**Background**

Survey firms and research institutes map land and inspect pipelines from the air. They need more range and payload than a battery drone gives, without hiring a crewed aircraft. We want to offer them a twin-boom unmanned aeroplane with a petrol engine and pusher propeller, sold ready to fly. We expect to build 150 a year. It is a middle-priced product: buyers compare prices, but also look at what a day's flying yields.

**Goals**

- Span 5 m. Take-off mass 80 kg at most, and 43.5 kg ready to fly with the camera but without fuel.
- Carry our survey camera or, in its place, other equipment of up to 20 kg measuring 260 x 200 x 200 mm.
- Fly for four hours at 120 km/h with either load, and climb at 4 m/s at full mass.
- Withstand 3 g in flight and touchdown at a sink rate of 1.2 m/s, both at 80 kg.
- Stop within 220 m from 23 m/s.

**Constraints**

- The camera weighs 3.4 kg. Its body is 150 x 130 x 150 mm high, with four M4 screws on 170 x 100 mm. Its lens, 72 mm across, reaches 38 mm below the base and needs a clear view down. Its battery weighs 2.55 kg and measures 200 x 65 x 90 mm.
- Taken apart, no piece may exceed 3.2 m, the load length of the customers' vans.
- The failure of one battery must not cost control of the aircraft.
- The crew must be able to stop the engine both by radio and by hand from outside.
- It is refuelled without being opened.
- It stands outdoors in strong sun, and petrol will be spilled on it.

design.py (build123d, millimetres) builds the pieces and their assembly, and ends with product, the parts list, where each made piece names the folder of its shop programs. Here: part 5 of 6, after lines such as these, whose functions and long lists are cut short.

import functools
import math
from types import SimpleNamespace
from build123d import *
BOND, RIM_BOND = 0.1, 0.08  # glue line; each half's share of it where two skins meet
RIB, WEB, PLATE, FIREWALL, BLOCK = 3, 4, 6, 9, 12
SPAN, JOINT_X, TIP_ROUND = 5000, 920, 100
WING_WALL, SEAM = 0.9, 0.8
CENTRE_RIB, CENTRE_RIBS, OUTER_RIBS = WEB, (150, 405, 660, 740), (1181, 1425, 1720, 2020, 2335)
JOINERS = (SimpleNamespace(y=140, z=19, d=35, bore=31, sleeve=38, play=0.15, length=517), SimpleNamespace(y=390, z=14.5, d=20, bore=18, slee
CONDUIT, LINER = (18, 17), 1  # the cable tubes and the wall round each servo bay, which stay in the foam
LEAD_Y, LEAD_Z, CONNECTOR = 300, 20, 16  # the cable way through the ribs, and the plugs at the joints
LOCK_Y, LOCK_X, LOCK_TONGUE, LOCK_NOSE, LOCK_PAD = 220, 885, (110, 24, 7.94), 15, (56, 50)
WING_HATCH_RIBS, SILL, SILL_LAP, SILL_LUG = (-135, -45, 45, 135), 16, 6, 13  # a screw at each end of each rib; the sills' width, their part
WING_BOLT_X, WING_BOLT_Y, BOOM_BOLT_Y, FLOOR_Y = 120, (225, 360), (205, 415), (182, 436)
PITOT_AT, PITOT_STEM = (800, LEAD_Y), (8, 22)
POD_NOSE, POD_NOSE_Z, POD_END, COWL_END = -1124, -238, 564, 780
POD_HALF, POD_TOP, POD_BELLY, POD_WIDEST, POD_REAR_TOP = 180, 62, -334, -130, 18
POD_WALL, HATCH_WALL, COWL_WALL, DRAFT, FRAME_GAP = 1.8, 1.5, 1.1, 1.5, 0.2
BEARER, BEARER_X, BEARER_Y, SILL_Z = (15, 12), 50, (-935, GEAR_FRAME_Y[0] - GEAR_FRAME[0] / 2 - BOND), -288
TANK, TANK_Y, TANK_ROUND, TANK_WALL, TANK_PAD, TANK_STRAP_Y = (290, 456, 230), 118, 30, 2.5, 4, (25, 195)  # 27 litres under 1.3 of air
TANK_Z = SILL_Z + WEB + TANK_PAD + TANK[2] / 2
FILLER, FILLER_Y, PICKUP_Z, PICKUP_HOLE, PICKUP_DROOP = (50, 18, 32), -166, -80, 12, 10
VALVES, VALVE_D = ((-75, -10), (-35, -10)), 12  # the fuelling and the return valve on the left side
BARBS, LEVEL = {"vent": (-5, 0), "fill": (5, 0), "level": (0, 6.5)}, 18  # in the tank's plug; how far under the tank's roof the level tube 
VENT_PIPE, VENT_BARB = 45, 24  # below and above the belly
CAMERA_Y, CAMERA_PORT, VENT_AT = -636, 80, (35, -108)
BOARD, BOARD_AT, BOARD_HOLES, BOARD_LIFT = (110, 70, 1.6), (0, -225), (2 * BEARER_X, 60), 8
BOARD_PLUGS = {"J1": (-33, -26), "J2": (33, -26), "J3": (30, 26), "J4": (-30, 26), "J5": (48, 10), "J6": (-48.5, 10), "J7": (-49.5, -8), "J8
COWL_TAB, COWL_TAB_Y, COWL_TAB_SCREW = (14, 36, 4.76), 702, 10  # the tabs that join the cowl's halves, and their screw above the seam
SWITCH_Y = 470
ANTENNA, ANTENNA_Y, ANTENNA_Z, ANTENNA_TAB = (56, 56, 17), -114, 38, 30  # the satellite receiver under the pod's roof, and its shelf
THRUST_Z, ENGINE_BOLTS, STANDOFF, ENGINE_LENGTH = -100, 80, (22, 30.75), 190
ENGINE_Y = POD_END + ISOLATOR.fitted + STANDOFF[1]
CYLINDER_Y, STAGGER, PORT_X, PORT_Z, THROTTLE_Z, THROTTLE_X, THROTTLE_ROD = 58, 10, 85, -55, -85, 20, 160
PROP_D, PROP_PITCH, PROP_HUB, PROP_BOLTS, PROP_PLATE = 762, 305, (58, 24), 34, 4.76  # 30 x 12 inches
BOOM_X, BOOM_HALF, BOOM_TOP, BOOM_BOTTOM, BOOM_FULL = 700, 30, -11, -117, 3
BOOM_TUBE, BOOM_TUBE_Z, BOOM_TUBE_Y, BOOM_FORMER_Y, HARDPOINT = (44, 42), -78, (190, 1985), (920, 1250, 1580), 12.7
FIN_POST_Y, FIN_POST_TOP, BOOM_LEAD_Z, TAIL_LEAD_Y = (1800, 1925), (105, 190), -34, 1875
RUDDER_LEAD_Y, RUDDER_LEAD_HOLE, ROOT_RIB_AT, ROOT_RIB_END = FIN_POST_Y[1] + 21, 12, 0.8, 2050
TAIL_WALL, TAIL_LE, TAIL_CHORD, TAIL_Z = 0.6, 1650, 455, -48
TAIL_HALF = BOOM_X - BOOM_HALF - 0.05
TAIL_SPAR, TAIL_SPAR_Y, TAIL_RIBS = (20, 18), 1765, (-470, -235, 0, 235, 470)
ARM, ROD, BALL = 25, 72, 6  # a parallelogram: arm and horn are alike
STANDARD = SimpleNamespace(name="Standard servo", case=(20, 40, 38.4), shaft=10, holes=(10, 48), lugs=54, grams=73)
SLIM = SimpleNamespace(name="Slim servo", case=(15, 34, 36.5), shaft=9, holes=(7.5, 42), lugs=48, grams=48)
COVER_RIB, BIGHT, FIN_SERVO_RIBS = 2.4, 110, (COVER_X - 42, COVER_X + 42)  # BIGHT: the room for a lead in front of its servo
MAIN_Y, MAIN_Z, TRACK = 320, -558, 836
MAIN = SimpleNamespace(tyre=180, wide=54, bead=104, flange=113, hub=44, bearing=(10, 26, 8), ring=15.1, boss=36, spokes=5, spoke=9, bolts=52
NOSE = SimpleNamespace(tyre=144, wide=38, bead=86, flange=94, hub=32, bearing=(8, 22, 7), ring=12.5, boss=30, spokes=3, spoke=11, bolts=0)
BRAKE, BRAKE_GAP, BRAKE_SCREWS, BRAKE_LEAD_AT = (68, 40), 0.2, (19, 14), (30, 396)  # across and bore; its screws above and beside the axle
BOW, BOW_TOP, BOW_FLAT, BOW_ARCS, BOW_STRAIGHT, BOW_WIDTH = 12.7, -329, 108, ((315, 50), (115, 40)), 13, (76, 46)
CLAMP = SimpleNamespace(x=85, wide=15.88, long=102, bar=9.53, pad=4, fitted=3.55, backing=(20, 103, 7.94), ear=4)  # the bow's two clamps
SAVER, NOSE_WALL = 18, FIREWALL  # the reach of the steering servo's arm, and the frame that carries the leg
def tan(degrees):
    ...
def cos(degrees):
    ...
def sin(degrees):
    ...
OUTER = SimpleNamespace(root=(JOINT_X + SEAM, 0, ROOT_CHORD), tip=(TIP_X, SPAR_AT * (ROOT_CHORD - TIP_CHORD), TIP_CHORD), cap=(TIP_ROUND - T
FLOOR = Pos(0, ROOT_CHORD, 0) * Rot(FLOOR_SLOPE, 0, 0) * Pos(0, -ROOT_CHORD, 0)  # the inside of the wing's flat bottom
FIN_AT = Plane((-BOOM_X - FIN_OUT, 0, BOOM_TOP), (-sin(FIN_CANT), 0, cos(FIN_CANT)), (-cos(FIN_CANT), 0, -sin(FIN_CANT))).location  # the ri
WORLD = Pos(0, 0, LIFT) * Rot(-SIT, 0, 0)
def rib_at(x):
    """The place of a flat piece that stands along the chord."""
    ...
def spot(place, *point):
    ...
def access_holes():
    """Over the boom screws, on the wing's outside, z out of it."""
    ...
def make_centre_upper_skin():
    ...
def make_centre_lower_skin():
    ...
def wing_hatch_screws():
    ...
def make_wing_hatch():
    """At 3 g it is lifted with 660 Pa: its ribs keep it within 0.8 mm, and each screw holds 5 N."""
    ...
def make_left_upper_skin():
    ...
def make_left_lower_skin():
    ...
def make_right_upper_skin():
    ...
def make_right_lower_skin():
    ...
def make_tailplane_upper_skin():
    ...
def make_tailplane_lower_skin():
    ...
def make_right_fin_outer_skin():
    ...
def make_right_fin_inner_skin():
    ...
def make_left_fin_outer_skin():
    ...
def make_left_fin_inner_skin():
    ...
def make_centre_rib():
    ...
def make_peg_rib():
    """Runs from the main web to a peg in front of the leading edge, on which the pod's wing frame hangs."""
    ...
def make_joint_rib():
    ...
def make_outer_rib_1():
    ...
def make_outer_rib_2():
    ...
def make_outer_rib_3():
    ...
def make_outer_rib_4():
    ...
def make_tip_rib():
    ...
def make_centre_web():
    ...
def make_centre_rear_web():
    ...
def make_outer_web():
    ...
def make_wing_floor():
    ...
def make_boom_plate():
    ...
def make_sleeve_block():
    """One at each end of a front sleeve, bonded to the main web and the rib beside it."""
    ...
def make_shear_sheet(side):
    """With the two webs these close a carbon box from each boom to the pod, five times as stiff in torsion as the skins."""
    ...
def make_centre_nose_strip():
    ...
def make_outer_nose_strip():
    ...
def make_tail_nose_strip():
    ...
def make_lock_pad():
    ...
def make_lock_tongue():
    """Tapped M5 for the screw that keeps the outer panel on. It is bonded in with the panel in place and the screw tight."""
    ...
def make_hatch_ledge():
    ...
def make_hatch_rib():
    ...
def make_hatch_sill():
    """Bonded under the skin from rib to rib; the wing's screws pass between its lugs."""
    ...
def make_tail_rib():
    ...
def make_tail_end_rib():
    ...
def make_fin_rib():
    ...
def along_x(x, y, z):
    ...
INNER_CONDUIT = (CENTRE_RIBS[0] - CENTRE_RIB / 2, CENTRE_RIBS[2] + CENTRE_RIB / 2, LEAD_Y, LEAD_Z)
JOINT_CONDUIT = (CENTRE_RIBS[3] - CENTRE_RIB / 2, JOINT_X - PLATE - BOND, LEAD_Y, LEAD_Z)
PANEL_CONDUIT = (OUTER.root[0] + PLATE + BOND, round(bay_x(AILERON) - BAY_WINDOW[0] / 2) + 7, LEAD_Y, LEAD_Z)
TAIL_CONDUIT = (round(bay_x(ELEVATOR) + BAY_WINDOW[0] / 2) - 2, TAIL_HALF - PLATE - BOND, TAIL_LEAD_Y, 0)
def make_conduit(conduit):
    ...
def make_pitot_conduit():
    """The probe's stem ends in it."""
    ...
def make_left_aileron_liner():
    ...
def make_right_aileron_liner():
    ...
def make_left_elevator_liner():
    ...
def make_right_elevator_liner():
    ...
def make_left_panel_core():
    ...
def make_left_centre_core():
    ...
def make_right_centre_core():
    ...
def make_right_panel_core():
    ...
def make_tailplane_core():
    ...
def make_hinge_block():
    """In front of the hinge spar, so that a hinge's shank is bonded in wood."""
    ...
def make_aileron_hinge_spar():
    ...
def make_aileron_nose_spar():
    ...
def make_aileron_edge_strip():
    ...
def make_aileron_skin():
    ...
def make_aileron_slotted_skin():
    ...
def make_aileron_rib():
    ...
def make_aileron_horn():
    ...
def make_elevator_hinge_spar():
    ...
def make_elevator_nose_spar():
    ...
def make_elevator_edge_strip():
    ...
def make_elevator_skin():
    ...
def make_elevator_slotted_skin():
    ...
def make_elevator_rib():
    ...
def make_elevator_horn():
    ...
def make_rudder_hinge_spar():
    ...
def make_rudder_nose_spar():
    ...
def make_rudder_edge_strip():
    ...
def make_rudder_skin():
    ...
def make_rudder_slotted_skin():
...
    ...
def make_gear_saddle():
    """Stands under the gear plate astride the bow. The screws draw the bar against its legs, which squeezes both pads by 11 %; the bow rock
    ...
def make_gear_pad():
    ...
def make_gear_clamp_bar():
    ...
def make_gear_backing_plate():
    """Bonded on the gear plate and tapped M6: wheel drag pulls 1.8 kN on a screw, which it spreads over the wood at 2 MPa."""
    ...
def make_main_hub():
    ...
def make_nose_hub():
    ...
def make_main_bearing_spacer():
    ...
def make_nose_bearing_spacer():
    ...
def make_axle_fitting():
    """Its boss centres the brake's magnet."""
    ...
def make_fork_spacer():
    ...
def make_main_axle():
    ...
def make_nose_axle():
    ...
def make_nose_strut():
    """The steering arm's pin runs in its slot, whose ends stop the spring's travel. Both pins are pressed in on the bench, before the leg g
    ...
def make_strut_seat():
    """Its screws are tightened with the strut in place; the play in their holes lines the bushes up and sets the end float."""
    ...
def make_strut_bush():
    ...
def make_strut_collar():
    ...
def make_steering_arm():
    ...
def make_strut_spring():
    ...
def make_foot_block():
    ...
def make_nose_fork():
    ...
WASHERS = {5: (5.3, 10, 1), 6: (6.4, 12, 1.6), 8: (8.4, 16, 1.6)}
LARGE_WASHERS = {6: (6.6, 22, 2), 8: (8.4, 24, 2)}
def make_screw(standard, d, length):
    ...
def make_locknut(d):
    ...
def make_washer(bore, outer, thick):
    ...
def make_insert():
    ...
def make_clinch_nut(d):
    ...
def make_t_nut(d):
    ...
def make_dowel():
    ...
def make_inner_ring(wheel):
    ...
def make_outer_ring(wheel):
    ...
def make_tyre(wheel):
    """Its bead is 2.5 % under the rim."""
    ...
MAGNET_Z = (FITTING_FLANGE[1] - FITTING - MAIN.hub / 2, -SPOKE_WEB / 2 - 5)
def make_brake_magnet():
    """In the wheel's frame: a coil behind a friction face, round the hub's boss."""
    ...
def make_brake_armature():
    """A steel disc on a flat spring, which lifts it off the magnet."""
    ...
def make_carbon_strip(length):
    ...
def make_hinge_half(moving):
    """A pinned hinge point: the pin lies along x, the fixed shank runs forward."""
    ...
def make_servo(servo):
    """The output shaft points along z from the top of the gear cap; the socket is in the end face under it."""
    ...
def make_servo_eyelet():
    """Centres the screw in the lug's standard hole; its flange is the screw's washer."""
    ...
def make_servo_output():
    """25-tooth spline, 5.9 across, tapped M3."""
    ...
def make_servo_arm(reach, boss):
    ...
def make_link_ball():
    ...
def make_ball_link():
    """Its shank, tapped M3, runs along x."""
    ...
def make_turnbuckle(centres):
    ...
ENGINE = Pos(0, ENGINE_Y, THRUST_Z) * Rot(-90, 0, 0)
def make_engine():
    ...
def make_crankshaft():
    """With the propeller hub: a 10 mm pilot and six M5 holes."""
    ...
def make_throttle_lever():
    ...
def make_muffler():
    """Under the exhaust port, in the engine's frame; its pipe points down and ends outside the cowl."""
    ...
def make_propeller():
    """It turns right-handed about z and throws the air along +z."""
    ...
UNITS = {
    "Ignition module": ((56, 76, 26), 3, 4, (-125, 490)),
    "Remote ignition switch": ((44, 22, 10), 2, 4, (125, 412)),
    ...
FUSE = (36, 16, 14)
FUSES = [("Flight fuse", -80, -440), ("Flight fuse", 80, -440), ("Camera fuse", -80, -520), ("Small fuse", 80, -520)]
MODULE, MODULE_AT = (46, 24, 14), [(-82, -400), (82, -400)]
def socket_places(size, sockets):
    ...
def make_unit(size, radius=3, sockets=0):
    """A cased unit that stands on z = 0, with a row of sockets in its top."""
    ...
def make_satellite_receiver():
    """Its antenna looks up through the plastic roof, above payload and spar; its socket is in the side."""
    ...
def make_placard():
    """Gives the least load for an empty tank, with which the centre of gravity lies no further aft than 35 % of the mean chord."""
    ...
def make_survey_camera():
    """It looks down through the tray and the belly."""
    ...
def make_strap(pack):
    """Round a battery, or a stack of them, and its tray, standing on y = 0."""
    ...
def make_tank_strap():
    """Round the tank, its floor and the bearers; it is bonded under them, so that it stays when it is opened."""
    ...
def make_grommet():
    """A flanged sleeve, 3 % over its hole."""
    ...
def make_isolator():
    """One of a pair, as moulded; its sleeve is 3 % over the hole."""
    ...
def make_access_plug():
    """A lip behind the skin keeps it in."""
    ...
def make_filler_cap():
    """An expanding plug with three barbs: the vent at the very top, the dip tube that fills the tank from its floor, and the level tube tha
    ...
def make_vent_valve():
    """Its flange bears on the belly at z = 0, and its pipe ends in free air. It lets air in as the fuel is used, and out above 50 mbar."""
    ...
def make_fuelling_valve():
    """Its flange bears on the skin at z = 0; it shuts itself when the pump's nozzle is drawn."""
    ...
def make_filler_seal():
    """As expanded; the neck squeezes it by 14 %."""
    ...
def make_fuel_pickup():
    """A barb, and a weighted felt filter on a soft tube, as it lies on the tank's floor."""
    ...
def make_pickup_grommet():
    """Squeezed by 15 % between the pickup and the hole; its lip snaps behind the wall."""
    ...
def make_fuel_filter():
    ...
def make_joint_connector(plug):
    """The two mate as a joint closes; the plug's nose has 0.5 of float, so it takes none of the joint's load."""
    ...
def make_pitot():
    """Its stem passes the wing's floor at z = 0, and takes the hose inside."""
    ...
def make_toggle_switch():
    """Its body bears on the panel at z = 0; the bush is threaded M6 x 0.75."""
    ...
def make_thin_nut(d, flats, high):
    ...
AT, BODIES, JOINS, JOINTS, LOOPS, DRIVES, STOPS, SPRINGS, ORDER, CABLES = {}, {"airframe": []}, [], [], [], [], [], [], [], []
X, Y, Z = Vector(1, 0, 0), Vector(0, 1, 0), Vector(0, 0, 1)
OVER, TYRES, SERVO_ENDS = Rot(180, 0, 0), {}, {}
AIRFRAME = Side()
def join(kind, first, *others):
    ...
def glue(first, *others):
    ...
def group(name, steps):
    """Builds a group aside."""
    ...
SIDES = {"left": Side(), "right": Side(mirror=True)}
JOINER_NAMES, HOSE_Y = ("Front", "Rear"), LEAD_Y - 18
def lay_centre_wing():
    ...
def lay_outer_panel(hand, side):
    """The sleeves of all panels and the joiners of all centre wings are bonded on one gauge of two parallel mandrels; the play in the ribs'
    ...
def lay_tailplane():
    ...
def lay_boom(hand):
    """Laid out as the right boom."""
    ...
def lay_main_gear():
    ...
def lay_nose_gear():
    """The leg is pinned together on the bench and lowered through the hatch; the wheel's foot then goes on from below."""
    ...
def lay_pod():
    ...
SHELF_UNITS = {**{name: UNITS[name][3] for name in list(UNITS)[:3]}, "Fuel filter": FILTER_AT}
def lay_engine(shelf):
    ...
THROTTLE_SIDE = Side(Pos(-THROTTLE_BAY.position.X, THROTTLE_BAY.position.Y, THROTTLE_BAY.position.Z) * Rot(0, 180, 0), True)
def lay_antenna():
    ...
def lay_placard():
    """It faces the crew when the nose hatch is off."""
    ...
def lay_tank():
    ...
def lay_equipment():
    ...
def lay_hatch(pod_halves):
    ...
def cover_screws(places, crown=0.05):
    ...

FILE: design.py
def lay_aircraft():
    """Propeller and lower cowl go on before the wing, and stay on when the aircraft is taken apart for transport."""
    a, floor = AIRFRAME, AIRFRAME * FLOOR
    pod, shelf, halves = lay_pod()
    steps = [{"put": [pod]}, *lay_main_gear(), *lay_nose_gear(), *lay_engine(shelf), lay_antenna(), *lay_tank(), *lay_equipment(), lay_placard()]
    hub_face = a * ENGINE * Pos(0, 0, ENGINE_LENGTH)
    steps += [hub_face.step(hub_face.put("Propeller", body="propeller"), Z, 40), hub_face.step(hub_face.put("Propeller plate", Pos(0, 0, PROP_HUB[1]), body="propeller"), Z, 20),
              hub_face.step([hub_face.put("Propeller screw with thread lock", Pos(x, y, PROP_HUB[1] + PROP_PLATE), body="propeller") for x, y in bolt_circle(PROP_BOLTS, 6)], Z, 45)]
    cowl, tabs = a.put("Lower cowl"), [a.put("Cowl tab", place * Pos(0, 0, -COWL_WALL - 3 * BOND - COWL_TAB[2] / 2)) for place in cowl_tabs()]
    glue(cowl, *tabs)
    steps += [a.step(group("lower cowl", [cowl, *[(a * place).step(tab, -Z, 10) for place, tab in zip(cowl_tabs(), tabs)]]), -Z, 240), *cover_screws(cowl_screws(-1), BOND)]
    places = [Pos(x, y, PLATE + 2 * BOND + LARGE_WASHERS[8][2]) for x in (-WING_BOLT_X, WING_BOLT_X) for y in WING_BOLT_Y]
    steps += [floor.path(lay_centre_wing(), (0, 170, 0), (0, 0, 200)), floor.step([floor.put("Wing screw with nylon patch", place) for place in places], Z, 100)]
    tail = [lay_tailplane()]
    for hand, side in SIDES.items():
        places = [along_x(BOOM_X + BOOM_HALF, y, TAIL_Z) for y in FIN_POST_Y]
        tail += [side.step(lay_boom(hand), X, 30), side.step([side.put("Washer M5", p) for p in places], X, 10), side.step([side.put("Tail screw with nylon patch", p * Pos(0, 0, WASHERS[5][2])) for p in places], X, 80)]
    steps.append(a.step(group("booms and tail", tail), -Z, 60))
    for hand, side in SIDES.items():
        wing = side * FLOOR
        steps += [wing.step([wing.put("Boom screw with nylon patch", Pos(BOOM_X, y, FIREWALL + 2 * BOND + LARGE_WASHERS[6][2])) for y in BOOM_BOLT_Y], Z, 90),
                  side.step(lay_outer_panel(hand, side), X, JOINERS[0].length + 20), wing.step(wing.put("Lock screw with nylon patch", Pos(LOCK_X, LOCK_Y, -WING_WALL) * OVER), -Z, 20)]
    for place in access_holes():
        plug = a.put("Access plug", place)
        join("snap", plug, "Centre upper skin-1")
        steps.append((a * place).step(plug, Z, 10))
    steps += [a.step(a.put("Upper cowl"), Z, 160), *cover_screws(cowl_screws(1), 0.12), *cover_screws(tab_screws())]
    lid, ribs = a.put("Wing hatch"), [a.put("Hatch rib", rib_at(x)) for x in WING_HATCH_RIBS]
    glue(lid, *ribs)
    steps += [a.step(group("wing hatch", [lid, a.step(ribs, -Z, 20)]), Z, 30), *cover_screws(wing_hatch_screws()), *lay_hatch(halves)]
    ORDER.extend(steps)


lay_aircraft()


# ---------------------------------------------------------------- cables and hoses
def lead(d, colour, side, *corners):
    """Runs straight from corner to corner, and round each with a radius of 3.3 diameters."""
    corners = [Vector(corner) for corner in corners]
    ways = [(b - a).normalized() for a, b in zip(corners, corners[1:])]
    through = [(corners[0], ways[0])]
    for corner, before, after in zip(corners[1:], ways, ways[1:]):
        reach = 3.3 * d * tan(before.get_angle(after) / 2)
        through += [(corner - before * reach, before), (corner + after * reach, after)]
    through.append((corners[-1], ways[-1]))
    CABLES.append({"d": d, "finish": colour, "through": [["airframe", side.at(*point), side.way(*way)] for point, way in through]})


def rising(point, z):
    """A terminal, and the corner above it."""
    return [point, (point[0], point[1], z)]


def board_plug(name, z):
    return rising((BOARD_AT[0] + BOARD_PLUGS[name][0], BOARD_AT[1] + BOARD_PLUGS[name][1], TRAY_TOP + BOARD_LIFT + BOARD[2]), z)


def socket(size, sockets, k, foot, z):
    place = socket_places(size, sockets)[k]
    return rising((foot[0] + place[0], foot[1] + place[1], foot[2] + place[2] - 4), z)


def unit_socket(name, k, z):
    size, _, sockets, at = UNITS[name]
    return socket(size, sockets, k, (*at, (SHELF_TOP if name in SHELF_UNITS else TRAY_TOP) + BOND), z)


def fuse_socket(number, outer, z):
    _, x, y = FUSES[number]
    return socket(FUSE, 2, outer == (x > 0), (x, y, TRAY_TOP + BOND), z)


def into_servo(name, run=20):
    return [spot(WORLD.inverse(), *SERVO_ENDS[name].point(0, 0, z)) for z in (-run, 0)]


def over_tank(x, z):
    """From under the payload deck up between it and the tank."""
    return [(x, -150, z), (x, -118, z), (x, -118, AFT_LEADS_Z)]


TRAY_TOP, SHELF_TOP = SILL_Z + WEB, SHELF.position.Z + PLATE / 2
BLACK, RED, HOSE = "black rubber", "red rubber", "yellow plastic"


def lay_servo_leads():
    """The leads to the surfaces' servos and to the booms lie in a bight, so that cover or boom can be lifted off and unplugged."""
    a, high, plug_z, boom_z = AIRFRAME, AFT_LEADS_Z, spot(FLOOR, 0, LEAD_Y, PLATE + 5).Z, BOOM_TUBE_Z + BOOM_TUBE[0] / 2 + 5
    for side in SIDES.values():
        lead(6, BLACK, side, *board_plug("J3", -218), *over_tank(60, -218), (60, 170, high), (9, 250, high), (9, LEAD_Y, high - 2), (9, LEAD_Y, plug_z), (50, LEAD_Y, plug_z))
        lead(3, BLACK, side, (90, LEAD_Y - 5, plug_z), (108, LEAD_Y - 5, plug_z), (135, LEAD_Y - 5, LEAD_Z + 1), (830, LEAD_Y - 5, LEAD_Z + 1), (870, LEAD_Y, LEAD_Z), (JOINT_X - 18, LEAD_Y, LEAD_Z))
        turn, end = into_servo("left aileron servo", BIGHT - 25)
        lead(3, BLACK, side, (JOINT_X + 16, LEAD_Y, LEAD_Z), (end.X + 35, LEAD_Y, LEAD_Z), (turn.X + 35, turn.Y, LEAD_Z), turn, end)
        bight = [(BOOM_X + x, LEAD_Y + y, boom_z + z) for x, y, z in ((0, 0, 18), (-17, -40, 9), (-17, -75, 9), (17, -75, 9), (17, -30, 9), (0, 15, 0), (0, 30, 0))]
        lead(4.5, BLACK, side, (90, LEAD_Y + 3, plug_z), (108, LEAD_Y + 3, plug_z), (135, LEAD_Y, LEAD_Z - 3), (BOOM_X, LEAD_Y, LEAD_Z - 3), *bight)
        for way in (-1, 1):
            x = BOOM_X + 2.5 * way
            run = [(x, LEAD_Y + 70, boom_z), (x, LEAD_Y + 80, boom_z), *[(BOOM_X + 13 * way, BOOM_BOLT_Y[1] + y, HARDPOINT_LEAD_Z) for y in (-16, 40)], (x, BOOM_FORMER_Y[0] - 100, BOOM_LEAD_Z)]
            if way < 0:
                lead(3, BLACK, side, *run, (x, FIN_POST_Y[0] + 30, BOOM_LEAD_Z), (x, TAIL_LEAD_Y, TAIL_Z), (TAIL_HALF + 16, TAIL_LEAD_Y, TAIL_Z))
            else:
                turn, end = into_servo("left rudder servo", 24)
                bight = [spot(twin(FIN_AT), -h, y, z) for h, y, z in ((30, RUDDER_LEAD_Y, 4), (215, RUDDER_LEAD_Y + 30, 3), (215, RUDDER_LEAD_Y + 65, 2))]
                lead(3, BLACK, side, *run, (x, RUDDER_LEAD_Y, BOOM_LEAD_Z), (x, RUDDER_LEAD_Y, BOOM_TOP + 10), *bight, turn, end)
        turn, end = into_servo("left elevator servo", BIGHT - 25)
        lead(3, BLACK, side, (TAIL_HALF - 18, TAIL_LEAD_Y, TAIL_Z), (turn.X + 35, TAIL_LEAD_Y, TAIL_Z), (turn.X + 35, turn.Y, turn.Z), turn, end)
    turn, end = into_servo("steering servo", 18)
    lead(3, BLACK, a, *board_plug("J5", -235), (132, -260, -235), (132, turn.Y, turn.Z - 8), turn, end)
    turn, end = into_servo("throttle servo", 24)
    hole, x = SHELF_LEADS[0][:2], AFT_LEADS_X[0]
    lead(3, BLACK, a, *board_plug("J6", -226), *over_tank(x + 2.5, -226), (x + 2.5, hole[1], high), (*hole, SHELF_TOP + 80), (*hole, SHELF_TOP - 35), (turn.X, hole[1] + 15, turn.Z - 8), turn, end)
    lead(3, BLACK, a, *board_plug("J7", -220), *over_tank(x - 2.5, -220), (x - 2.5, 400, high), (x - 2.5, 400, -112), *unit_socket("Remote ignition switch", 0, -112)[::-1])


def lay_brake_leads():
    """Each is tied along the bow's rear edge, and enters the belly behind the gear frames."""
    x, (hole_x, y, _), low = AFT_LEADS_X[0], SHELF_LEADS[2], BOW_TOP - BOW / 2
    lead(3, BLACK, AIRFRAME, *board_plug("J9", -213), (x, -150, -213), (x, -123, -213), (x, -123, AFT_LEADS_Z + 4), (x, 420, AFT_LEADS_Z + 4), *unit_socket("Brake controller", 0, -90)[::-1])
    arcs = [row for rows in bow_path()[1::2] for row in rows[::2]][::-1]
    edge = [(p.X - BOW / 2 * sin(a), MAIN_Y + bow_width(run) / 2 + 3, p.Z - BOW / 2 * cos(a)) for run, p, a in arcs[:4] + arcs[5:]]
    magnet = (TRACK / 2 + MAGNET_Z[0], MAIN_Y + BRAKE[0] / 2 - 2.5, MAIN_Z)
    for k, way in ((1, -1), (2, 1)):
        outside = [magnet, (edge[0][0], *magnet[1:]), *edge, (CLAMP.x + 13, MAIN_Y + CLAMP.long / 2 + 7, low), (BRAKE_LEAD_AT[0] + 25, y, low - 3), (BRAKE_LEAD_AT[0], y, low - 3), (BRAKE_LEAD_AT[0], y, -280 + 10 * way)]
        lead(3, BLACK, AIRFRAME, *[(way * p[0], *p[1:]) for p in outside], (hole_x + 2 * way, y, -230), (hole_x + 2 * way, y, -130 + 5 * way), *unit_socket("Brake controller", k, -130 + 5 * way)[::-1])


def lay_avionics_leads():
    a, controller = AIRFRAME, "Flight controller"
    size, y, _ = PACKS["Flight battery"]
    for k, (way, plug) in enumerate(((-1, "J1"), (1, "J2"))):
        z = TRAY_TOP + (k + 0.5) * size[2]
        lead(5, RED, a, (way * size[0] / 2, y, z), (way * 118, y, z), (way * 118, -600, z), (way * 118, -480, -235), *fuse_socket(k, True, -235)[::-1])
        module = [socket(MODULE, 3, 1 + way * n, (*MODULE_AT[k], TRAY_TOP + BOND), z)[::-1] for n, z in ((-1, -240), (0, -222), (1, -230))]
        lead(5, RED, a, *fuse_socket(k, False, -240), *module[0])
        lead(3, BLACK, a, *unit_socket(controller, 1 + 5 * k, -222), *module[1])
        lead(5, RED, a, *board_plug(plug, -230), *module[2])
    lead(5, BLACK, a, *board_plug("J8", -225), *unit_socket(controller, 3, -225)[::-1])
    for name, k, z in (("Radio receiver", 0, -240), ("Telemetry radio", 7, -240)):
        lead(3, BLACK, a, *unit_socket(name, 0, z), *unit_socket(controller, k, z)[::-1])
    x, z = -ANTENNA[0] / 2 - 14, ANTENNA_Z + BOND + 6
    lead(3, BLACK, a, (4 - ANTENNA[0] / 2, ANTENNA_Y, z), (x, ANTENNA_Y, z), *over_tank(x, -210)[::-1], *unit_socket(controller, 2, -210)[::-1])
    camera = [socket(CAMERA, 3, k, (0, CAMERA_Y, TRAY_TOP), -110) for k in range(2)]
    size, y, _ = PACKS["Camera battery"]
    lead(3, BLACK, a, *camera[1], (0, -400, -110), (0, -400, -214), *unit_socket(controller, 4, -214)[::-1])
    lead(5, RED, a, (-size[0] / 2, y, -220), (-128, y, -220), (-128, -560, -220), *fuse_socket(2, True, -220)[::-1])
    lead(5, RED, a, *fuse_socket(2, False, -110), *camera[0][::-1])
    probe, joint_z = spot(FLOOR, *PITOT_AT, PITOT_STEM[1]), spot(FLOOR, 0, HOSE_Y, PLATE + 5).Z
    lead(4, "clear", a, *rising(tuple(probe), LEAD_Z + 6), (135, probe.Y, LEAD_Z + 6), (118, HOSE_Y, LEAD_Z), (100, HOSE_Y, joint_z), (82, HOSE_Y, joint_z))
    lead(4, "clear", a, (58, HOSE_Y, joint_z), (0, HOSE_Y, joint_z), (0, HOSE_Y, AFT_LEADS_Z), (0, 200, AFT_LEADS_Z), (48, 100, AFT_LEADS_Z), *over_tank(48, -211)[::-1], *unit_socket(controller, 5, -211)[::-1])


def lay_ignition_leads():
    a, module, remote, terminal = AIRFRAME, "Ignition module", "Remote ignition switch", spot(on_pod(SWITCH_Y, POD_WIDEST), 0, 0, -POD_WALL - 16)
    (size, y, _), x, high = PACKS["Ignition battery"], AFT_LEADS_X[1], AFT_LEADS_Z
    lead(3, RED, a, *socket(size, 3, 2, (0, y, TRAY_TOP), -215), *fuse_socket(3, False, -215)[::-1])
    lead(3, RED, a, *fuse_socket(3, True, -224), (137, -480, -224), (137, -200, -224), *over_tank(x - 2, -236), (x - 2, 450, high), (140, SWITCH_Y + 4, -70), (140, SWITCH_Y + 4, POD_WIDEST), terminal + Vector(0, 4, 0))
    lead(3, BLACK, a, *socket(size, 3, 0, (0, y, TRAY_TOP), -190), (141, -480, -190), (141, -400, -224), (141, -200, -224), *over_tank(x + 2, -236), (x + 2, 410, high), *unit_socket(remote, 2, -110)[::-1])
    lead(3, RED, a, terminal - Vector(0, 4, 0), (137, SWITCH_Y - 4, POD_WIDEST), *unit_socket(remote, 3, POD_WIDEST)[::-1])
    lead(3, RED, a, *unit_socket(remote, 1, -100), (-100, 440, -100), *unit_socket(module, 2, -125)[::-1])
    for way, k, (x, z, _) in zip((-1, 1), (0, 3), FIREWALL_LEADS):
        start, cap = unit_socket(module, k, z), spot(ENGINE, way * 150.3, 0, CYLINDER_Y + way * STAGGER - 17.7)
        lead(6, BLACK, a, *start, *[(x, start[0][1], z)] * (way > 0), (x, POD_END + 25, z), cap)
    sensor, z = spot(ENGINE, 0, -22, ENGINE_LENGTH - 28), FIREWALL_LEADS[2][1]
    lead(3, BLACK, a, *unit_socket(module, 1, -60), (0, 528, z), *rising(tuple(sensor), z)[::-1])


def lay_hoses():
    a, (x, y), z, low, (out_x, out_z, _) = AIRFRAME, FILTER_AT, SHELF_TOP + BOND + 8, TANK_Z + PICKUP_Z, FIREWALL_LEADS[3]
    lead(5, HOSE, a, (0, TANK_Y + TANK[1] / 2 + 14, low), (0, SHELF_LEADS[1][1], low), (x, SHELF_LEADS[1][1], low), (x, SHELF_LEADS[1][1], z), (x, y - 26, z))
    lead(5, HOSE, a, (x, y + 26, z), (x, y + 40, z), (out_x, 538, out_z), (out_x, ENGINE_Y + CYLINDER_Y - 19, out_z))
    vent, fill, level = ((x, TANK_Y + FILLER_Y + y, TANK_Z + TANK[2] / 2 + FILLER[1] + 19) for x, y in BARBS.values())
    for at, barb in zip(VALVES, (fill, level)):
        lead(6, HOSE, a, *[spot(on_pod(*at), 0, 0, z) for z in (-30, -48)], (60, barb[1], 25), *rising(barb, 25)[::-1])
    lead(4, HOSE, a, *rising(vent, 15), (VENT_AT[0], -116, 15), (VENT_AT[0], -116, -240), *[spot(VENT, 0, 0, VENT_BARB + z) for z in (25, 0)])


lay_servo_leads()
lay_brake_leads()
lay_avionics_leads()
lay_ignition_leads()
lay_hoses()


if __name__ == "__main__":
    def copies(name, piece):
        return [place * piece for place in AT[name]]

    assembly = Compound(children=[
        *copies("Pod left half", make_pod_left_half()),  # Pod left half
        *copies("Pod right half", make_pod_right_half()),  # Pod right half
        *copies("Nose hatch", make_nose_hatch()),  # Nose hatch
        *copies("Upper cowl", make_upper_cowl()),  # Upper cowl
        *copies("Lower cowl", make_lower_cowl()),  # Lower cowl
        *copies("Wing fairing", make_wing_fairing()),  # Wing fairing
        *copies("Centre upper skin", make_centre_upper_skin()),  # Centre upper skin
        *copies("Centre lower skin", make_centre_lower_skin()),  # Centre lower skin
        *copies("Wing hatch", make_wing_hatch()),  # Wing hatch
        *copies("Left upper skin", make_left_upper_skin()),  # Left upper skin
        *copies("Left lower skin", make_left_lower_skin()),  # Left lower skin
        *copies("Right upper skin", make_right_upper_skin()),  # Right upper skin
        *copies("Right lower skin", make_right_lower_skin()),  # Right lower skin
        *copies("Left boom outer half", make_left_boom_outer_half()),  # Left boom outer half
        *copies("Left boom inner half", make_left_boom_inner_half()),  # Left boom inner half
        *copies("Right boom outer half", make_right_boom_outer_half()),  # Right boom outer half
        *copies("Right boom inner half", make_right_boom_inner_half()),  # Right boom inner half
        *copies("Left fin outer skin", make_left_fin_outer_skin()),  # Left fin outer skin
        *copies("Left fin inner skin", make_left_fin_inner_skin()),  # Left fin inner skin
        *copies("Right fin outer skin", make_right_fin_outer_skin()),  # Right fin outer skin
        *copies("Right fin inner skin", make_right_fin_inner_skin()),  # Right fin inner skin
        *copies("Tailplane upper skin", make_tailplane_upper_skin()),  # Tailplane upper skin
        *copies("Tailplane lower skin", make_tailplane_lower_skin()),  # Tailplane lower skin
        *copies("Aileron skin", make_aileron_skin()),  # Aileron skin
        *copies("Aileron slotted skin", make_aileron_slotted_skin()),  # Aileron slotted skin
        *copies("Elevator skin", make_elevator_skin()),  # Elevator skin
        *copies("Elevator slotted skin", make_elevator_slotted_skin()),  # Elevator slotted skin
        *copies("Rudder skin", make_rudder_skin()),  # Rudder skin
        *copies("Rudder slotted skin", make_rudder_slotted_skin()),  # Rudder slotted skin
        *copies("Nose frame", make_nose_frame()),  # Nose frame
        *copies("Steering plate", make_steering_plate()),  # Steering plate
        *copies("Front bay frame", make_front_bay_frame()),  # Front bay frame
        *copies("Rear bay frame", make_rear_bay_frame()),  # Rear bay frame
        *copies("Hatch frame", make_hatch_frame()),  # Hatch frame
        *copies("Antenna shelf", make_antenna_shelf()),  # Antenna shelf
        *copies("Wing frame", make_wing_frame()),  # Wing frame
        *copies("Front gear frame", make_front_gear_frame()),  # Front gear frame
        *copies("Rear gear frame", make_rear_gear_frame()),  # Rear gear frame
        *copies("Firewall", make_firewall()),  # Firewall
        *copies("Gear plate", make_gear_plate()),  # Gear plate
        *copies("Wing seat", make_wing_seat()),  # Wing seat
        *copies("Engine shelf", make_engine_shelf()),  # Engine shelf
        *copies("Hatch rail", make_hatch_rail()),  # Hatch rail
        *copies("Hatch rim", make_hatch_rim()),  # Hatch rim
        *copies("Cowl block", make_cowl_block()),  # Cowl block
        *copies("Battery tray", make_battery_tray()),  # Battery tray
        *copies("Payload tray", make_payload_tray()),  # Payload tray
        *copies("Tank floor", make_tank_floor()),  # Tank floor
        *copies("Tank chock", make_tank_chock()),  # Tank chock
        *copies("Tank stop", make_tank_stop()),  # Tank stop
        *copies("Deck ledge", make_deck_ledge()),  # Deck ledge
        *copies("Payload deck", make_payload_deck()),  # Payload deck
        *copies("Centre web", make_centre_web()),  # Centre web
        *copies("Centre rear web", make_centre_rear_web()),  # Centre rear web
        *copies("Centre rib", make_centre_rib()),  # Centre rib
        *copies("Peg rib", make_peg_rib()),  # Peg rib
        *copies("Hinge block", make_hinge_block()),  # Hinge block
        *copies("Joint rib", make_joint_rib()),  # Joint rib
        *copies("Wing floor", make_wing_floor()),  # Wing floor
        *copies("Boom plate", make_boom_plate()),  # Boom plate
        *copies("Lock pad", make_lock_pad()),  # Lock pad
        *copies("Sleeve block", make_sleeve_block()),  # Sleeve block
        *copies("Hatch ledge", make_hatch_ledge()),  # Hatch ledge
        *copies("Hatch sill", make_hatch_sill()),  # Hatch sill
        *copies("Hatch rib", make_hatch_rib()),  # Hatch rib
        *copies("Outer web", make_outer_web()),  # Outer web
        *copies("Outer rib 1", make_outer_rib_1()),  # Outer rib 1
        *copies("Outer rib 2", make_outer_rib_2()),  # Outer rib 2
        *copies("Outer rib 3", make_outer_rib_3()),  # Outer rib 3
        *copies("Outer rib 4", make_outer_rib_4()),  # Outer rib 4
        *copies("Tip rib", make_tip_rib()),  # Tip rib
        *copies("Tail rib", make_tail_rib()),  # Tail rib
        *copies("Tail end rib", make_tail_end_rib()),  # Tail end rib
        *copies("Fin rib", make_fin_rib()),  # Fin rib
        *copies("Boom former", make_boom_former()),  # Boom former
        *copies("Front fin post", make_front_fin_post()),  # Front fin post
        *copies("Rear fin post", make_rear_fin_post()),  # Rear fin post
        *copies("Front root rib", make_front_root_rib()),  # Front root rib
        *copies("Rear root rib", make_rear_root_rib()),  # Rear root rib
        *copies("Tail skid", make_tail_skid()),  # Tail skid
        *copies("Plug plate", make_plug_plate()),  # Plug plate
        *copies("Servo frame", make_servo_frame()),  # Servo frame
        *copies("Fin servo rib", make_fin_servo_rib()),  # Fin servo rib
        *copies("Aileron rib", make_aileron_rib()),  # Aileron rib
        *copies("Elevator rib", make_elevator_rib()),  # Elevator rib
        *copies("Rudder rib", make_rudder_rib()),  # Rudder rib
        *copies("Aileron hinge spar", make_aileron_hinge_spar()),  # Aileron hinge spar
        *copies("Elevator hinge spar", make_elevator_hinge_spar()),  # Elevator hinge spar
        *copies("Rudder hinge spar", make_rudder_hinge_spar()),  # Rudder hinge spar
        *copies("Aileron nose spar", make_aileron_nose_spar()),  # Aileron nose spar
        *copies("Elevator nose spar", make_elevator_nose_spar()),  # Elevator nose spar
        *copies("Rudder nose spar", make_rudder_nose_spar()),  # Rudder nose spar
        *copies("Aileron edge strip", make_aileron_edge_strip()),  # Aileron edge strip
        *copies("Elevator edge strip", make_elevator_edge_strip()),  # Elevator edge strip
        *copies("Rudder edge strip", make_rudder_edge_strip()),  # Rudder edge strip
        *copies("Centre nose strip", make_centre_nose_strip()),  # Centre nose strip
        *copies("Outer nose strip", make_outer_nose_strip()),  # Outer nose strip
        *copies("Tail nose strip", make_tail_nose_strip()),  # Tail nose strip
        *copies("Bearer", make_bearer()),  # Bearer
        *copies("Aileron horn", make_aileron_horn()),  # Aileron horn
        *copies("Elevator horn", make_elevator_horn()),  # Elevator horn
        *copies("Rudder horn", make_rudder_horn()),  # Rudder horn
        *copies("Standard servo cover", make_standard_servo_cover()),  # Standard servo cover
        *copies("Slim servo cover", make_slim_servo_cover()),  # Slim servo cover
        *copies("Left aileron liner", make_left_aileron_liner()),  # Left aileron liner
        *copies("Right aileron liner", make_right_aileron_liner()),  # Right aileron liner
        *copies("Left elevator liner", make_left_elevator_liner()),  # Left elevator liner
        *copies("Right elevator liner", make_right_elevator_liner()),  # Right elevator liner
        *copies("Front hardpoint", make_front_hardpoint()),  # Front hardpoint
        *copies("Rear hardpoint", make_rear_hardpoint()),  # Rear hardpoint
        *copies("Lock tongue", make_lock_tongue()),  # Lock tongue
        *copies("Hatch hook", make_hatch_hook()),  # Hatch hook
        *copies("Latch bush", make_latch_bush()),  # Latch bush
        *copies("Gear saddle", make_gear_saddle()),  # Gear saddle
        *copies("Gear clamp bar", make_gear_clamp_bar()),  # Gear clamp bar

        *copies("Gear backing plate", make_gear_backing_plate()),  # Gear backing plate
        *copies("Gear pad", make_gear_pad()),  # Gear pad
        *copies("Engine standoff", make_engine_standoff()),  # Engine standoff
        *copies("Propeller plate", make_propeller_plate()),  # Propeller plate
        *copies("Main hub", make_main_hub()),  # Main hub
        *copies("Nose hub", make_nose_hub()),  # Nose hub
        *copies("Main bearing spacer", make_main_bearing_spacer()),  # Main bearing spacer
        *copies("Nose bearing spacer", make_nose_bearing_spacer()),  # Nose bearing spacer
        *copies("Fork spacer", make_fork_spacer()),  # Fork spacer
        *copies("Strut seat", make_strut_seat()),  # Strut seat
        *copies("Strut collar", make_strut_collar()),  # Strut collar
        *copies("Steering arm", make_steering_arm()),  # Steering arm
        *copies("Foot block", make_foot_block()),  # Foot block
        *copies("Latch plate", make_latch_plate()),  # Latch plate
        *copies("Axle fitting", make_axle_fitting()),  # Axle fitting
        *copies("Latch tongue", make_latch_tongue()),  # Latch tongue
        *copies("Upper baffle", make_upper_baffle()),  # Upper baffle
        *copies("Lower baffle", make_lower_baffle()),  # Lower baffle
        *copies("Cowl tab", make_cowl_tab()),  # Cowl tab
        *copies("Nose fork", make_nose_fork()),  # Nose fork
        *copies("Gear bow", make_gear_bow()),  # Gear bow
        *copies("Nose strut", make_nose_strut()),  # Nose strut
        *copies("Main axle", make_main_axle()),  # Main axle
        *copies("Nose axle", make_nose_axle()),  # Nose axle
        *copies("Strut bush", make_strut_bush()),  # Strut bush
        *copies("Strut spring", make_strut_spring()),  # Strut spring
        *copies("Tank", make_tank()),  # Tank
        *copies("Tank pad", make_tank_pad()),  # Tank pad
        *copies("Power board", make_power_board()),  # Power board
        *copies("Centre spar cap", make_carbon_strip(2 * JOINT_X)),  # Centre spar cap
        *copies("Outer spar cap", make_carbon_strip(OUTER_RIBS[-1] - OUTER.root[0] - 0.2)),  # Outer spar cap
        *copies("Upper shear sheet", make_shear_sheet(1)),  # Upper shear sheet
        *copies("Lower shear sheet", make_shear_sheet(-1)),  # Lower shear sheet
        *copies("Left centre core", make_left_centre_core()),  # Left centre core
        *copies("Right centre core", make_right_centre_core()),  # Right centre core
        *copies("Left panel core", make_left_panel_core()),  # Left panel core
        *copies("Right panel core", make_right_panel_core()),  # Right panel core
        *copies("Tailplane core", make_tailplane_core()),  # Tailplane core
        *copies("Boom seam tape", make_boom_seam_tape()),  # Boom seam tape
        *copies("Nose seam tape", make_nose_seam_tape()),  # Nose seam tape
        *copies("Keel seam tape", make_keel_seam_tape()),  # Keel seam tape
        *copies("Deck seam tape", make_deck_seam_tape()),  # Deck seam tape
        *copies("Front sleeve", tube(JOINERS[0].sleeve, JOINERS[0].d + JOINERS[0].play, JOINERS[0].length)),  # Front sleeve
        *copies("Front joiner", tube(JOINERS[0].d, JOINERS[0].bore, 2 * JOINERS[0].length - 5, 0.5)),  # Front joiner
        *copies("Rear sleeve", tube(JOINERS[1].sleeve, JOINERS[1].d + JOINERS[1].play, JOINERS[1].length)),  # Rear sleeve
        *copies("Rear joiner", tube(JOINERS[1].d, JOINERS[1].bore, 2 * JOINERS[1].length - 5, 0.5)),  # Rear joiner
        *copies("Boom tube", tube(*BOOM_TUBE, BOOM_TUBE_Y[1] - BOOM_TUBE_Y[0])),  # Boom tube
        *copies("Tail spar", tube(*TAIL_SPAR, 2 * TAIL_HALF - 2)),  # Tail spar
        *copies("Inner conduit", make_conduit(INNER_CONDUIT)),  # Inner conduit
        *copies("Joint conduit", make_conduit(JOINT_CONDUIT)),  # Joint conduit
        *copies("Pitot conduit", make_pitot_conduit()),  # Pitot conduit
        *copies("Panel conduit", make_conduit(PANEL_CONDUIT)),  # Panel conduit
        *copies("Tail conduit", make_conduit(TAIL_CONDUIT)),  # Tail conduit
        *copies("Hinge fixed half", make_hinge_half(False)),  # Hinge fixed half
        *copies("Hinge moving half", make_hinge_half(True)),  # Hinge moving half
        *copies("Standard servo", make_servo(STANDARD)),  # Standard servo
        *copies("Standard servo output", make_servo_output()),  # Standard servo output
        *copies("Slim servo", make_servo(SLIM)),  # Slim servo
        *copies("Slim servo output", make_servo_output()),  # Slim servo output
        *copies("Servo eyelet", make_servo_eyelet()),  # Servo eyelet
        *copies("Servo arm", make_servo_arm(ARM, 5.5)),  # Servo arm
        *copies("Steering servo arm", make_servo_arm(SAVER, 9)),  # Steering servo arm
        *copies("Ball link", make_ball_link()),  # Ball link
        *copies("Link ball", make_link_ball()),  # Link ball
        *copies("Rod end", make_ball_link()),  # Rod end
        *copies("Rod end ball", make_link_ball()),  # Rod end ball
        *copies("Pushrod", make_turnbuckle(ROD)),  # Pushrod
        *copies("Throttle rod", make_turnbuckle(THROTTLE_ROD)),  # Throttle rod
        *copies("Engine", make_engine()),  # Engine
        *copies("Crankshaft", make_crankshaft()),  # Crankshaft
        *copies("Throttle lever", make_throttle_lever()),  # Throttle lever
        *copies("Muffler", make_muffler()),  # Muffler
        *copies("Propeller", make_propeller()),  # Propeller
        *copies("Ignition module", make_unit(*UNITS["Ignition module"][:3])),  # Ignition module
        *copies("Engine isolator", make_isolator()),  # Engine isolator
        *copies("Remote ignition switch", make_unit(*UNITS["Remote ignition switch"][:3])),  # Remote ignition switch
        *copies("Brake controller", make_unit(*UNITS["Brake controller"][:3])),  # Brake controller
        *copies("Ignition switch", make_toggle_switch()),  # Ignition switch
        *copies("Switch nut", make_thin_nut(6, 10, 3)),  # Switch nut
        *copies("Fuel filter", make_fuel_filter()),  # Fuel filter
        *copies("Grommet", make_grommet()),  # Grommet
        *copies("Filler cap", make_filler_cap()),  # Filler cap
        *copies("Filler seal", make_filler_seal()),  # Filler seal
        *copies("Fuelling valve", make_fuelling_valve()),  # Fuelling valve
        *copies("Valve nut", make_thin_nut(VALVE_D, 18, 6)),  # Valve nut
        *copies("Vent valve", make_vent_valve()),  # Vent valve
        *copies("Fuel pickup", make_fuel_pickup()),  # Fuel pickup
        *copies("Pickup grommet", make_pickup_grommet()),  # Pickup grommet
        *copies("Access plug", make_access_plug()),  # Access plug
        *copies("Tank strap", make_tank_strap()),  # Tank strap
        *copies("Flight battery strap", make_strap("Flight battery")),  # Flight battery strap
        *copies("Flight battery", make_unit(PACKS["Flight battery"][0], 4)),  # Flight battery
        *copies("Camera battery strap", make_strap("Camera battery")),  # Camera battery strap
        *copies("Camera battery", make_unit(PACKS["Camera battery"][0], 4)),  # Camera battery
        *copies("Ignition battery strap", make_strap("Ignition battery")),  # Ignition battery strap
        *copies("Ignition battery", make_unit(PACKS["Ignition battery"][0], 4, 3)),  # Ignition battery
        *copies("Flight fuse", make_unit(FUSE, 2, 2)),  # Flight fuse
        *copies("Small fuse", make_unit(FUSE, 2, 2)),  # Small fuse
        *copies("Camera fuse", make_unit(FUSE, 2, 2)),  # Camera fuse
        *copies("Power module", make_unit(MODULE, 2, 3)),  # Power module
        *copies("Survey camera", make_survey_camera()),  # Survey camera
        *copies("Flight controller", make_unit(*UNITS["Flight controller"][:3])),  # Flight controller
        *copies("Radio receiver", make_unit(*UNITS["Radio receiver"][:3])),  # Radio receiver
        *copies("Telemetry radio", make_unit(*UNITS["Telemetry radio"][:3])),  # Telemetry radio
        *copies("Satellite receiver", make_satellite_receiver()),  # Satellite receiver
        *copies("Placard", make_placard()),  # Placard
        *copies("Pitot probe", make_pitot()),  # Pitot probe
        *copies("Hose coupling", make_unit((24, 10, 10), 2)),  # Hose coupling
        *copies("Harness connector", make_unit((40, 18, 10), 2)),  # Harness connector
        *copies("Right wing connector", make_unit((40, 18, 10), 2)),  # Right wing connector
        *copies("Joint socket", make_joint_connector(False)),  # Joint socket
        *copies("Joint plug", make_joint_connector(True)),  # Joint plug
        *copies("Board spacer", tube(6, 3.2, BOARD_LIFT)),  # Board spacer
        *copies("Main tyre", make_tyre(MAIN)),  # Main tyre
        *copies("Brake magnet", make_brake_magnet()),  # Brake magnet
        *copies("Brake armature", make_brake_armature()),  # Brake armature
        *copies("Main bearing inner ring", make_inner_ring(MAIN)),  # Main bearing inner ring
        *copies("Main bearing outer ring", make_outer_ring(MAIN)),  # Main bearing outer ring
        *copies("Nose tyre", make_tyre(NOSE)),  # Nose tyre
        *copies("Nose bearing inner ring", make_inner_ring(NOSE)),  # Nose bearing inner ring
        *copies("Nose bearing outer ring", make_outer_ring(NOSE)),  # Nose bearing outer ring
        *copies("Blind nut M8", make_t_nut(8)),  # Blind nut M8
        *copies("Camera nut", make_t_nut(4)),  # Camera nut
        *copies("Latch nut", make_clinch_nut(5)),  # Latch nut
        *copies("Baffle nut", make_clinch_nut(3)),  # Baffle nut
        *copies("Insert", make_insert()),  # Insert
        *copies("Tail nut", make_t_nut(5)),  # Tail nut
        *copies("Deck nut", make_t_nut(5)),  # Deck nut
        *copies("Servo screw", make_screw("TAPPING", 2.2, 9.5)),  # Servo screw
        *copies("Tray screw", make_screw("TAPPING", 2.9, 13)),  # Tray screw
        *copies("Board screw", make_screw("TAPPING", 2.9, 25)),  # Board screw
        *copies("Cover screw with nylon patch", make_screw("ISO7380", 3, 8)),  # Cover screw with nylon patch
        *copies("Camera screw with thread lock", make_screw("ISO4762", 4, 10)),  # Camera screw with thread lock
        *copies("Horn screw", make_screw("ISO4762", 3, 14)),  # Horn screw
        *copies("Arm screw with thread lock", make_screw("ISO4762", 3, 8)),  # Arm screw with thread lock
        *copies("Link screw with thread lock", make_screw("ISO4762", 3, 12)),  # Link screw with thread lock
        *copies("Gear screw with nylon patch", make_screw("ISO4762", 6, 65)),  # Gear screw with nylon patch
        *copies("Wing screw with nylon patch", make_screw("ISO4762", 8, 20)),  # Wing screw with nylon patch
        *copies("Boom screw with nylon patch", make_screw("ISO4762", 6, 25)),  # Boom screw with nylon patch
        *copies("Engine screw with thread lock", make_screw("ISO4762", 6, 60)),  # Engine screw with thread lock
        *copies("Tail screw with nylon patch", make_screw("ISO4762", 5, 70)),  # Tail screw with nylon patch
        *copies("Lock screw with nylon patch", make_screw("ISO7380", 5, 16)),  # Lock screw with nylon patch
        *copies("Deck screw with nylon patch", make_screw("ISO7380", 5, 16)),  # Deck screw with nylon patch
        *copies("Latch screw with nylon patch", make_screw("ISO7380", 5, 30)),  # Latch screw with nylon patch
        *copies("Foot screw", make_screw("ISO7380", 5, 35)),  # Foot screw
        *copies("Seat screw with thread lock", make_screw("ISO4762", 5, 20)),  # Seat screw with thread lock
        *copies("Muffler screw with thread lock", make_screw("ISO4762", 5, 16)),  # Muffler screw with thread lock
        *copies("Propeller screw with thread lock", make_screw("ISO4762", 5, 40)),  # Propeller screw with thread lock
        *copies("Fork screw with thread lock", make_screw("ISO7380", 5, 16)),  # Fork screw with thread lock
        *copies("Hub screw with thread lock", make_screw("ISO4762", 3, 12)),  # Hub screw with thread lock
        *copies("Brake screw with thread lock", make_screw("ISO4762", 4, 30)),  # Brake screw with thread lock
        *copies("Horn nut", make_locknut(3)),  # Horn nut
        *copies("Foot nut", make_locknut(5)),  # Foot nut
        *copies("Nose axle nut", make_locknut(6)),  # Nose axle nut
        *copies("Main axle nut", make_locknut(8)),  # Main axle nut
        *copies("Washer M5", make_washer(*WASHERS[5])),  # Washer M5
        *copies("Washer M6", make_washer(*WASHERS[6])),  # Washer M6
        *copies("Washer M8", make_washer(*WASHERS[8])),  # Washer M8
        *copies("Large washer M6", make_washer(*LARGE_WASHERS[6])),  # Large washer M6
        *copies("Large washer M8", make_washer(*LARGE_WASHERS[8])),  # Large washer M8
        *copies("Cross pin", make_dowel()),  # Cross pin
    ])

    GREY = "#c6c9d6 paint"
    CORE = "two-part rigid polyurethane pouring resin, foamed to 32 kg/m3"
    STANDARD_SERVO = "digital servo 20 x 40, coreless motor, steel gears, magnetic encoder, latching socket, 7.4 V 3.9 N m"
    SLIM_SERVO = "digital servo 15 x 34, coreless motor, steel gears, magnetic encoder, latching socket, 7.4 V 3.1 N m"
    ENGINE_NAME = "air-cooled two-stroke twin petrol aero motor (engine) 170 cc 13.3 kW with Hall sensor"

    def tapped(d, start, end, male=False):
        return {"male": male, "d": d, "pitch": {3: 0.5, 4: 0.7, 5: 0.8, 6: 1, 8: 1.25}[d], "from": start, "to": end}

    def paper_tube(conduit):
        long = conduit[1] - conduit[0]
        return {"bought": f"spiral-wound paper tube {CONDUIT[0]} x {CONDUIT[1]} x {long:.0f}", "finish": "#b08d5b paint", "grams": round(0.022 * long, 1), "material": "card"}

    def rod_ends(centres):
        return [tapped(3, (side * (centres / 2 - 9), 0, 0), (side * (centres / 2 - 23), 0, 0), True) for side in (-1, 1)]

    product = {
        "name": "Twin-boom fixed-wing survey UAV, 5 m pusher aircraft",
        "yearly": 150,
        "pieces": {
            "Pod left half": {"folder": "pod_left_half", "material": "ASA", "finish": GREY},
            "Pod right half": {"folder": "pod_right_half", "material": "ASA", "finish": GREY},
            "Nose hatch": {"folder": "nose_hatch", "material": "ASA", "finish": GREY},
            "Upper cowl": {"folder": "upper_cowl", "material": "PPSU", "finish": GREY.replace("paint", "plastic")},
            "Lower cowl": {"folder": "lower_cowl", "material": "PPSU", "finish": GREY.replace("paint", "plastic")},
            "Wing fairing": {"folder": "wing_fairing", "material": "ASA", "finish": GREY},
            "Centre upper skin": {"folder": "centre_upper_skin", "material": "ASA", "finish": GREY},
            "Centre lower skin": {"folder": "centre_lower_skin", "material": "ASA", "finish": GREY},
            "Wing hatch": {"folder": "wing_hatch", "material": "ASA", "finish": GREY},
            "Left upper skin": {"folder": "left_upper_skin", "material": "ASA", "finish": GREY},
            "Left lower skin": {"folder": "left_lower_skin", "material": "ASA", "finish": GREY},
            "Right upper skin": {"folder": "right_upper_skin", "material": "ASA", "finish": GREY},
            "Right lower skin": {"folder": "right_lower_skin", "material": "ASA", "finish": GREY},
            "Left boom outer half": {"folder": "left_boom_outer_half", "material": "ASA", "finish": GREY},
            "Left boom inner half": {"folder": "left_boom_inner_half", "material": "ASA", "finish": GREY},
            "Right boom outer half": {"folder": "right_boom_outer_half", "material": "ASA", "finish": GREY},
            "Right boom inner half": {"folder": "right_boom_inner_half", "material": "ASA", "finish": GREY},
            "Left fin outer skin": {"folder": "left_fin_outer_skin", "material": "ASA", "finish": GREY},
            "Left fin inner skin": {"folder": "left_fin_inner_skin", "material": "ASA", "finish": GREY},
            "Right fin outer skin": {"folder": "right_fin_outer_skin", "material": "ASA", "finish": GREY},
            "Right fin inner skin": {"folder": "right_fin_inner_skin", "material": "ASA", "finish": GREY},
            "Tailplane upper skin": {"folder": "tailplane_upper_skin", "material": "ASA", "finish": GREY},
            "Tailplane lower skin": {"folder": "tailplane_lower_skin", "material": "ASA", "finish": GREY},
            "Aileron skin": {"folder": "aileron_skin", "material": "ASA", "finish": GREY},
            "Aileron slotted skin": {"folder": "aileron_slotted_skin", "material": "ASA", "finish": GREY},
            "Elevator skin": {"folder": "elevator_skin", "material": "ASA", "finish": GREY},
            "Elevator slotted skin": {"folder": "elevator_slotted_skin", "material": "ASA", "finish": GREY},
            "Rudder skin": {"folder": "rudder_skin", "material": "ASA", "finish": GREY},
            "Rudder slotted skin": {"folder": "rudder_slotted_skin", "material": "ASA", "finish": GREY},
            "Nose frame": {"folder": "nose_frame", "material": "plywood", "finish": "plywood"},
            "Steering plate": {"folder": "steering_plate", "material": "plywood", "finish": "plywood"},
            "Front bay frame": {"folder": "front_bay_frame", "material": "plywood", "finish": "plywood"},
            "Rear bay frame": {"folder": "rear_bay_frame", "material": "plywood", "finish": "plywood"},
            "Hatch frame": {"folder": "hatch_frame", "material": "plywood", "finish": "plywood"},
            "Antenna shelf": {"folder": "antenna_shelf", "material": "plywood", "finish": "plywood"},
            "Wing frame": {"folder": "wing_frame", "material": "plywood", "finish": "plywood"},
            "Front gear frame": {"folder": "front_gear_frame", "material": "plywood", "finish": "plywood"},
            "Rear gear frame": {"folder": "rear_gear_frame", "material": "plywood", "finish": "plywood"},
            "Firewall": {"folder": "firewall", "material": "plywood", "finish": GREY},
            "Gear plate": {"folder": "gear_plate", "material": "plywood", "finish": "plywood"},
            "Wing seat": {"folder": "wing_seat", "material": "plywood", "finish": "plywood"},
            "Engine shelf": {"folder": "engine_shelf", "material": "plywood", "finish": GREY},
            "Hatch rail": {"folder": "hatch_rail", "material": "plywood", "finish": "plywood"},
            "Hatch rim": {"folder": "hatch_rim", "material": "plywood", "finish": "plywood"},
            "Cowl block": {"folder": "cowl_block", "material": "plywood", "finish": "plywood"},
            "Battery tray": {"folder": "battery_tray", "material": "plywood", "finish": "plywood"},
            "Payload tray": {"folder": "payload_tray", "material": "plywood", "finish": "plywood"},
            "Tank floor": {"folder": "tank_floor", "material": "plywood", "finish": GREY},
            "Tank chock": {"folder": "tank_chock", "material": "plywood", "finish": "plywood"},
            "Tank stop": {"folder": "tank_stop", "material": "plywood", "finish": "plywood"},
            "Deck ledge": {"folder": "deck_ledge", "material": "plywood", "finish": "plywood"},
            "Payload deck": {"folder": "payload_deck", "material": "plywood", "finish": "plywood"},
            "Centre web": {"folder": "centre_web", "material": "plywood", "finish": "plywood"},
            "Centre rear web": {"folder": "centre_rear_web", "material": "plywood", "finish": "plywood"},
            "Centre rib": {"folder": "centre_rib", "material": "plywood", "finish": "plywood"},
            "Peg rib": {"folder": "peg_rib", "material": "plywood", "finish": "plywood"},
            "Hinge block": {"folder": "hinge_block", "material": "plywood", "finish": "plywood"},
            "Joint rib": {"folder": "joint_rib", "material": "plywood", "finish": "plywood"},
            "Wing floor": {"folder": "wing_floor", "material": "plywood", "finish": "plywood"},
            "Boom plate": {"folder": "boom_plate", "material": "plywood", "finish": "plywood"},
            "Lock pad": {"folder": "lock_pad", "material": "plywood", "finish": "plywood"},
            "Sleeve block": {"folder": "sleeve_block", "material": "plywood", "finish": "plywood"},
            "Hatch ledge": {"folder": "hatch_ledge", "material": "plywood", "finish": "plywood"},
            "Hatch sill": {"folder": "hatch_sill", "material": "plywood", "finish": "plywood"},
            "Hatch rib": {"folder": "hatch_rib", "material": "plywood", "finish": "plywood"},
            "Outer web": {"folder": "outer_web", "material": "plywood", "finish": "plywood"},
            "Outer rib 1": {"folder": "outer_rib_1", "material": "plywood", "finish": "plywood"},
            "Outer rib 2": {"folder": "outer_rib_2", "material": "plywood", "finish": "plywood"},
            "Outer rib 3": {"folder": "outer_rib_3", "material": "plywood", "finish": "plywood"},
            "Outer rib 4": {"folder": "outer_rib_4", "material": "plywood", "finish": "plywood"},
            "Tip rib": {"folder": "tip_rib", "material": "plywood", "finish": "plywood"},
            "Tail rib": {"folder": "tail_rib", "material": "plywood", "finish": "plywood"},
            "Tail end rib": {"folder": "tail_end_rib", "material": "plywood", "finish": "plywood"},
            "Fin rib": {"folder": "fin_rib", "material": "plywood", "finish": "plywood"},
            "Boom former": {"folder": "boom_former", "material": "plywood", "finish": "plywood"},
            "Front fin post": {"folder": "front_fin_post", "material": "plywood", "finish": "plywood"},
            "Rear fin post": {"folder": "rear_fin_post", "material": "plywood", "finish": "plywood"},
            "Front root rib": {"folder": "front_root_rib", "material": "plywood", "finish": "plywood"},
            "Rear root rib": {"folder": "rear_root_rib", "material": "plywood", "finish": "plywood"},
            "Tail skid": {"folder": "tail_skid", "material": "plywood", "finish": "plywood"},
            "Plug plate": {"folder": "plug_plate", "material": "plywood", "finish": "plywood"},
            "Servo frame": {"folder": "servo_frame", "material": "plywood", "finish": "plywood"},
            "Fin servo rib": {"folder": "fin_servo_rib", "material": "plywood", "finish": "plywood"},
            "Aileron rib": {"folder": "aileron_rib", "material": "plywood", "finish": "plywood"},
            "Elevator rib": {"folder": "elevator_rib", "material": "plywood", "finish": "plywood"},
            "Rudder rib": {"folder": "rudder_rib", "material": "plywood", "finish": "plywood"},
            "Aileron hinge spar": {"folder": "aileron_hinge_spar", "material": "plywood", "finish": GREY},
            "Elevator hinge spar": {"folder": "elevator_hinge_spar", "material": "plywood", "finish": GREY},
            "Rudder hinge spar": {"folder": "rudder_hinge_spar", "material": "plywood", "finish": GREY},
            "Aileron nose spar": {"folder": "aileron_nose_spar", "material": "spruce", "finish": GREY},
            "Elevator nose spar": {"folder": "elevator_nose_spar", "material": "spruce", "finish": GREY},
            "Rudder nose spar": {"folder": "rudder_nose_spar", "material": "spruce", "finish": GREY},
            "Aileron edge strip": {"folder": "aileron_edge_strip", "material": "spruce", "finish": "spruce"},
            "Elevator edge strip": {"folder": "elevator_edge_strip", "material": "spruce", "finish": "spruce"},
            "Rudder edge strip": {"folder": "rudder_edge_strip", "material": "spruce", "finish": "spruce"},
            "Centre nose strip": {"folder": "centre_nose_strip", "material": "spruce", "finish": "spruce"},
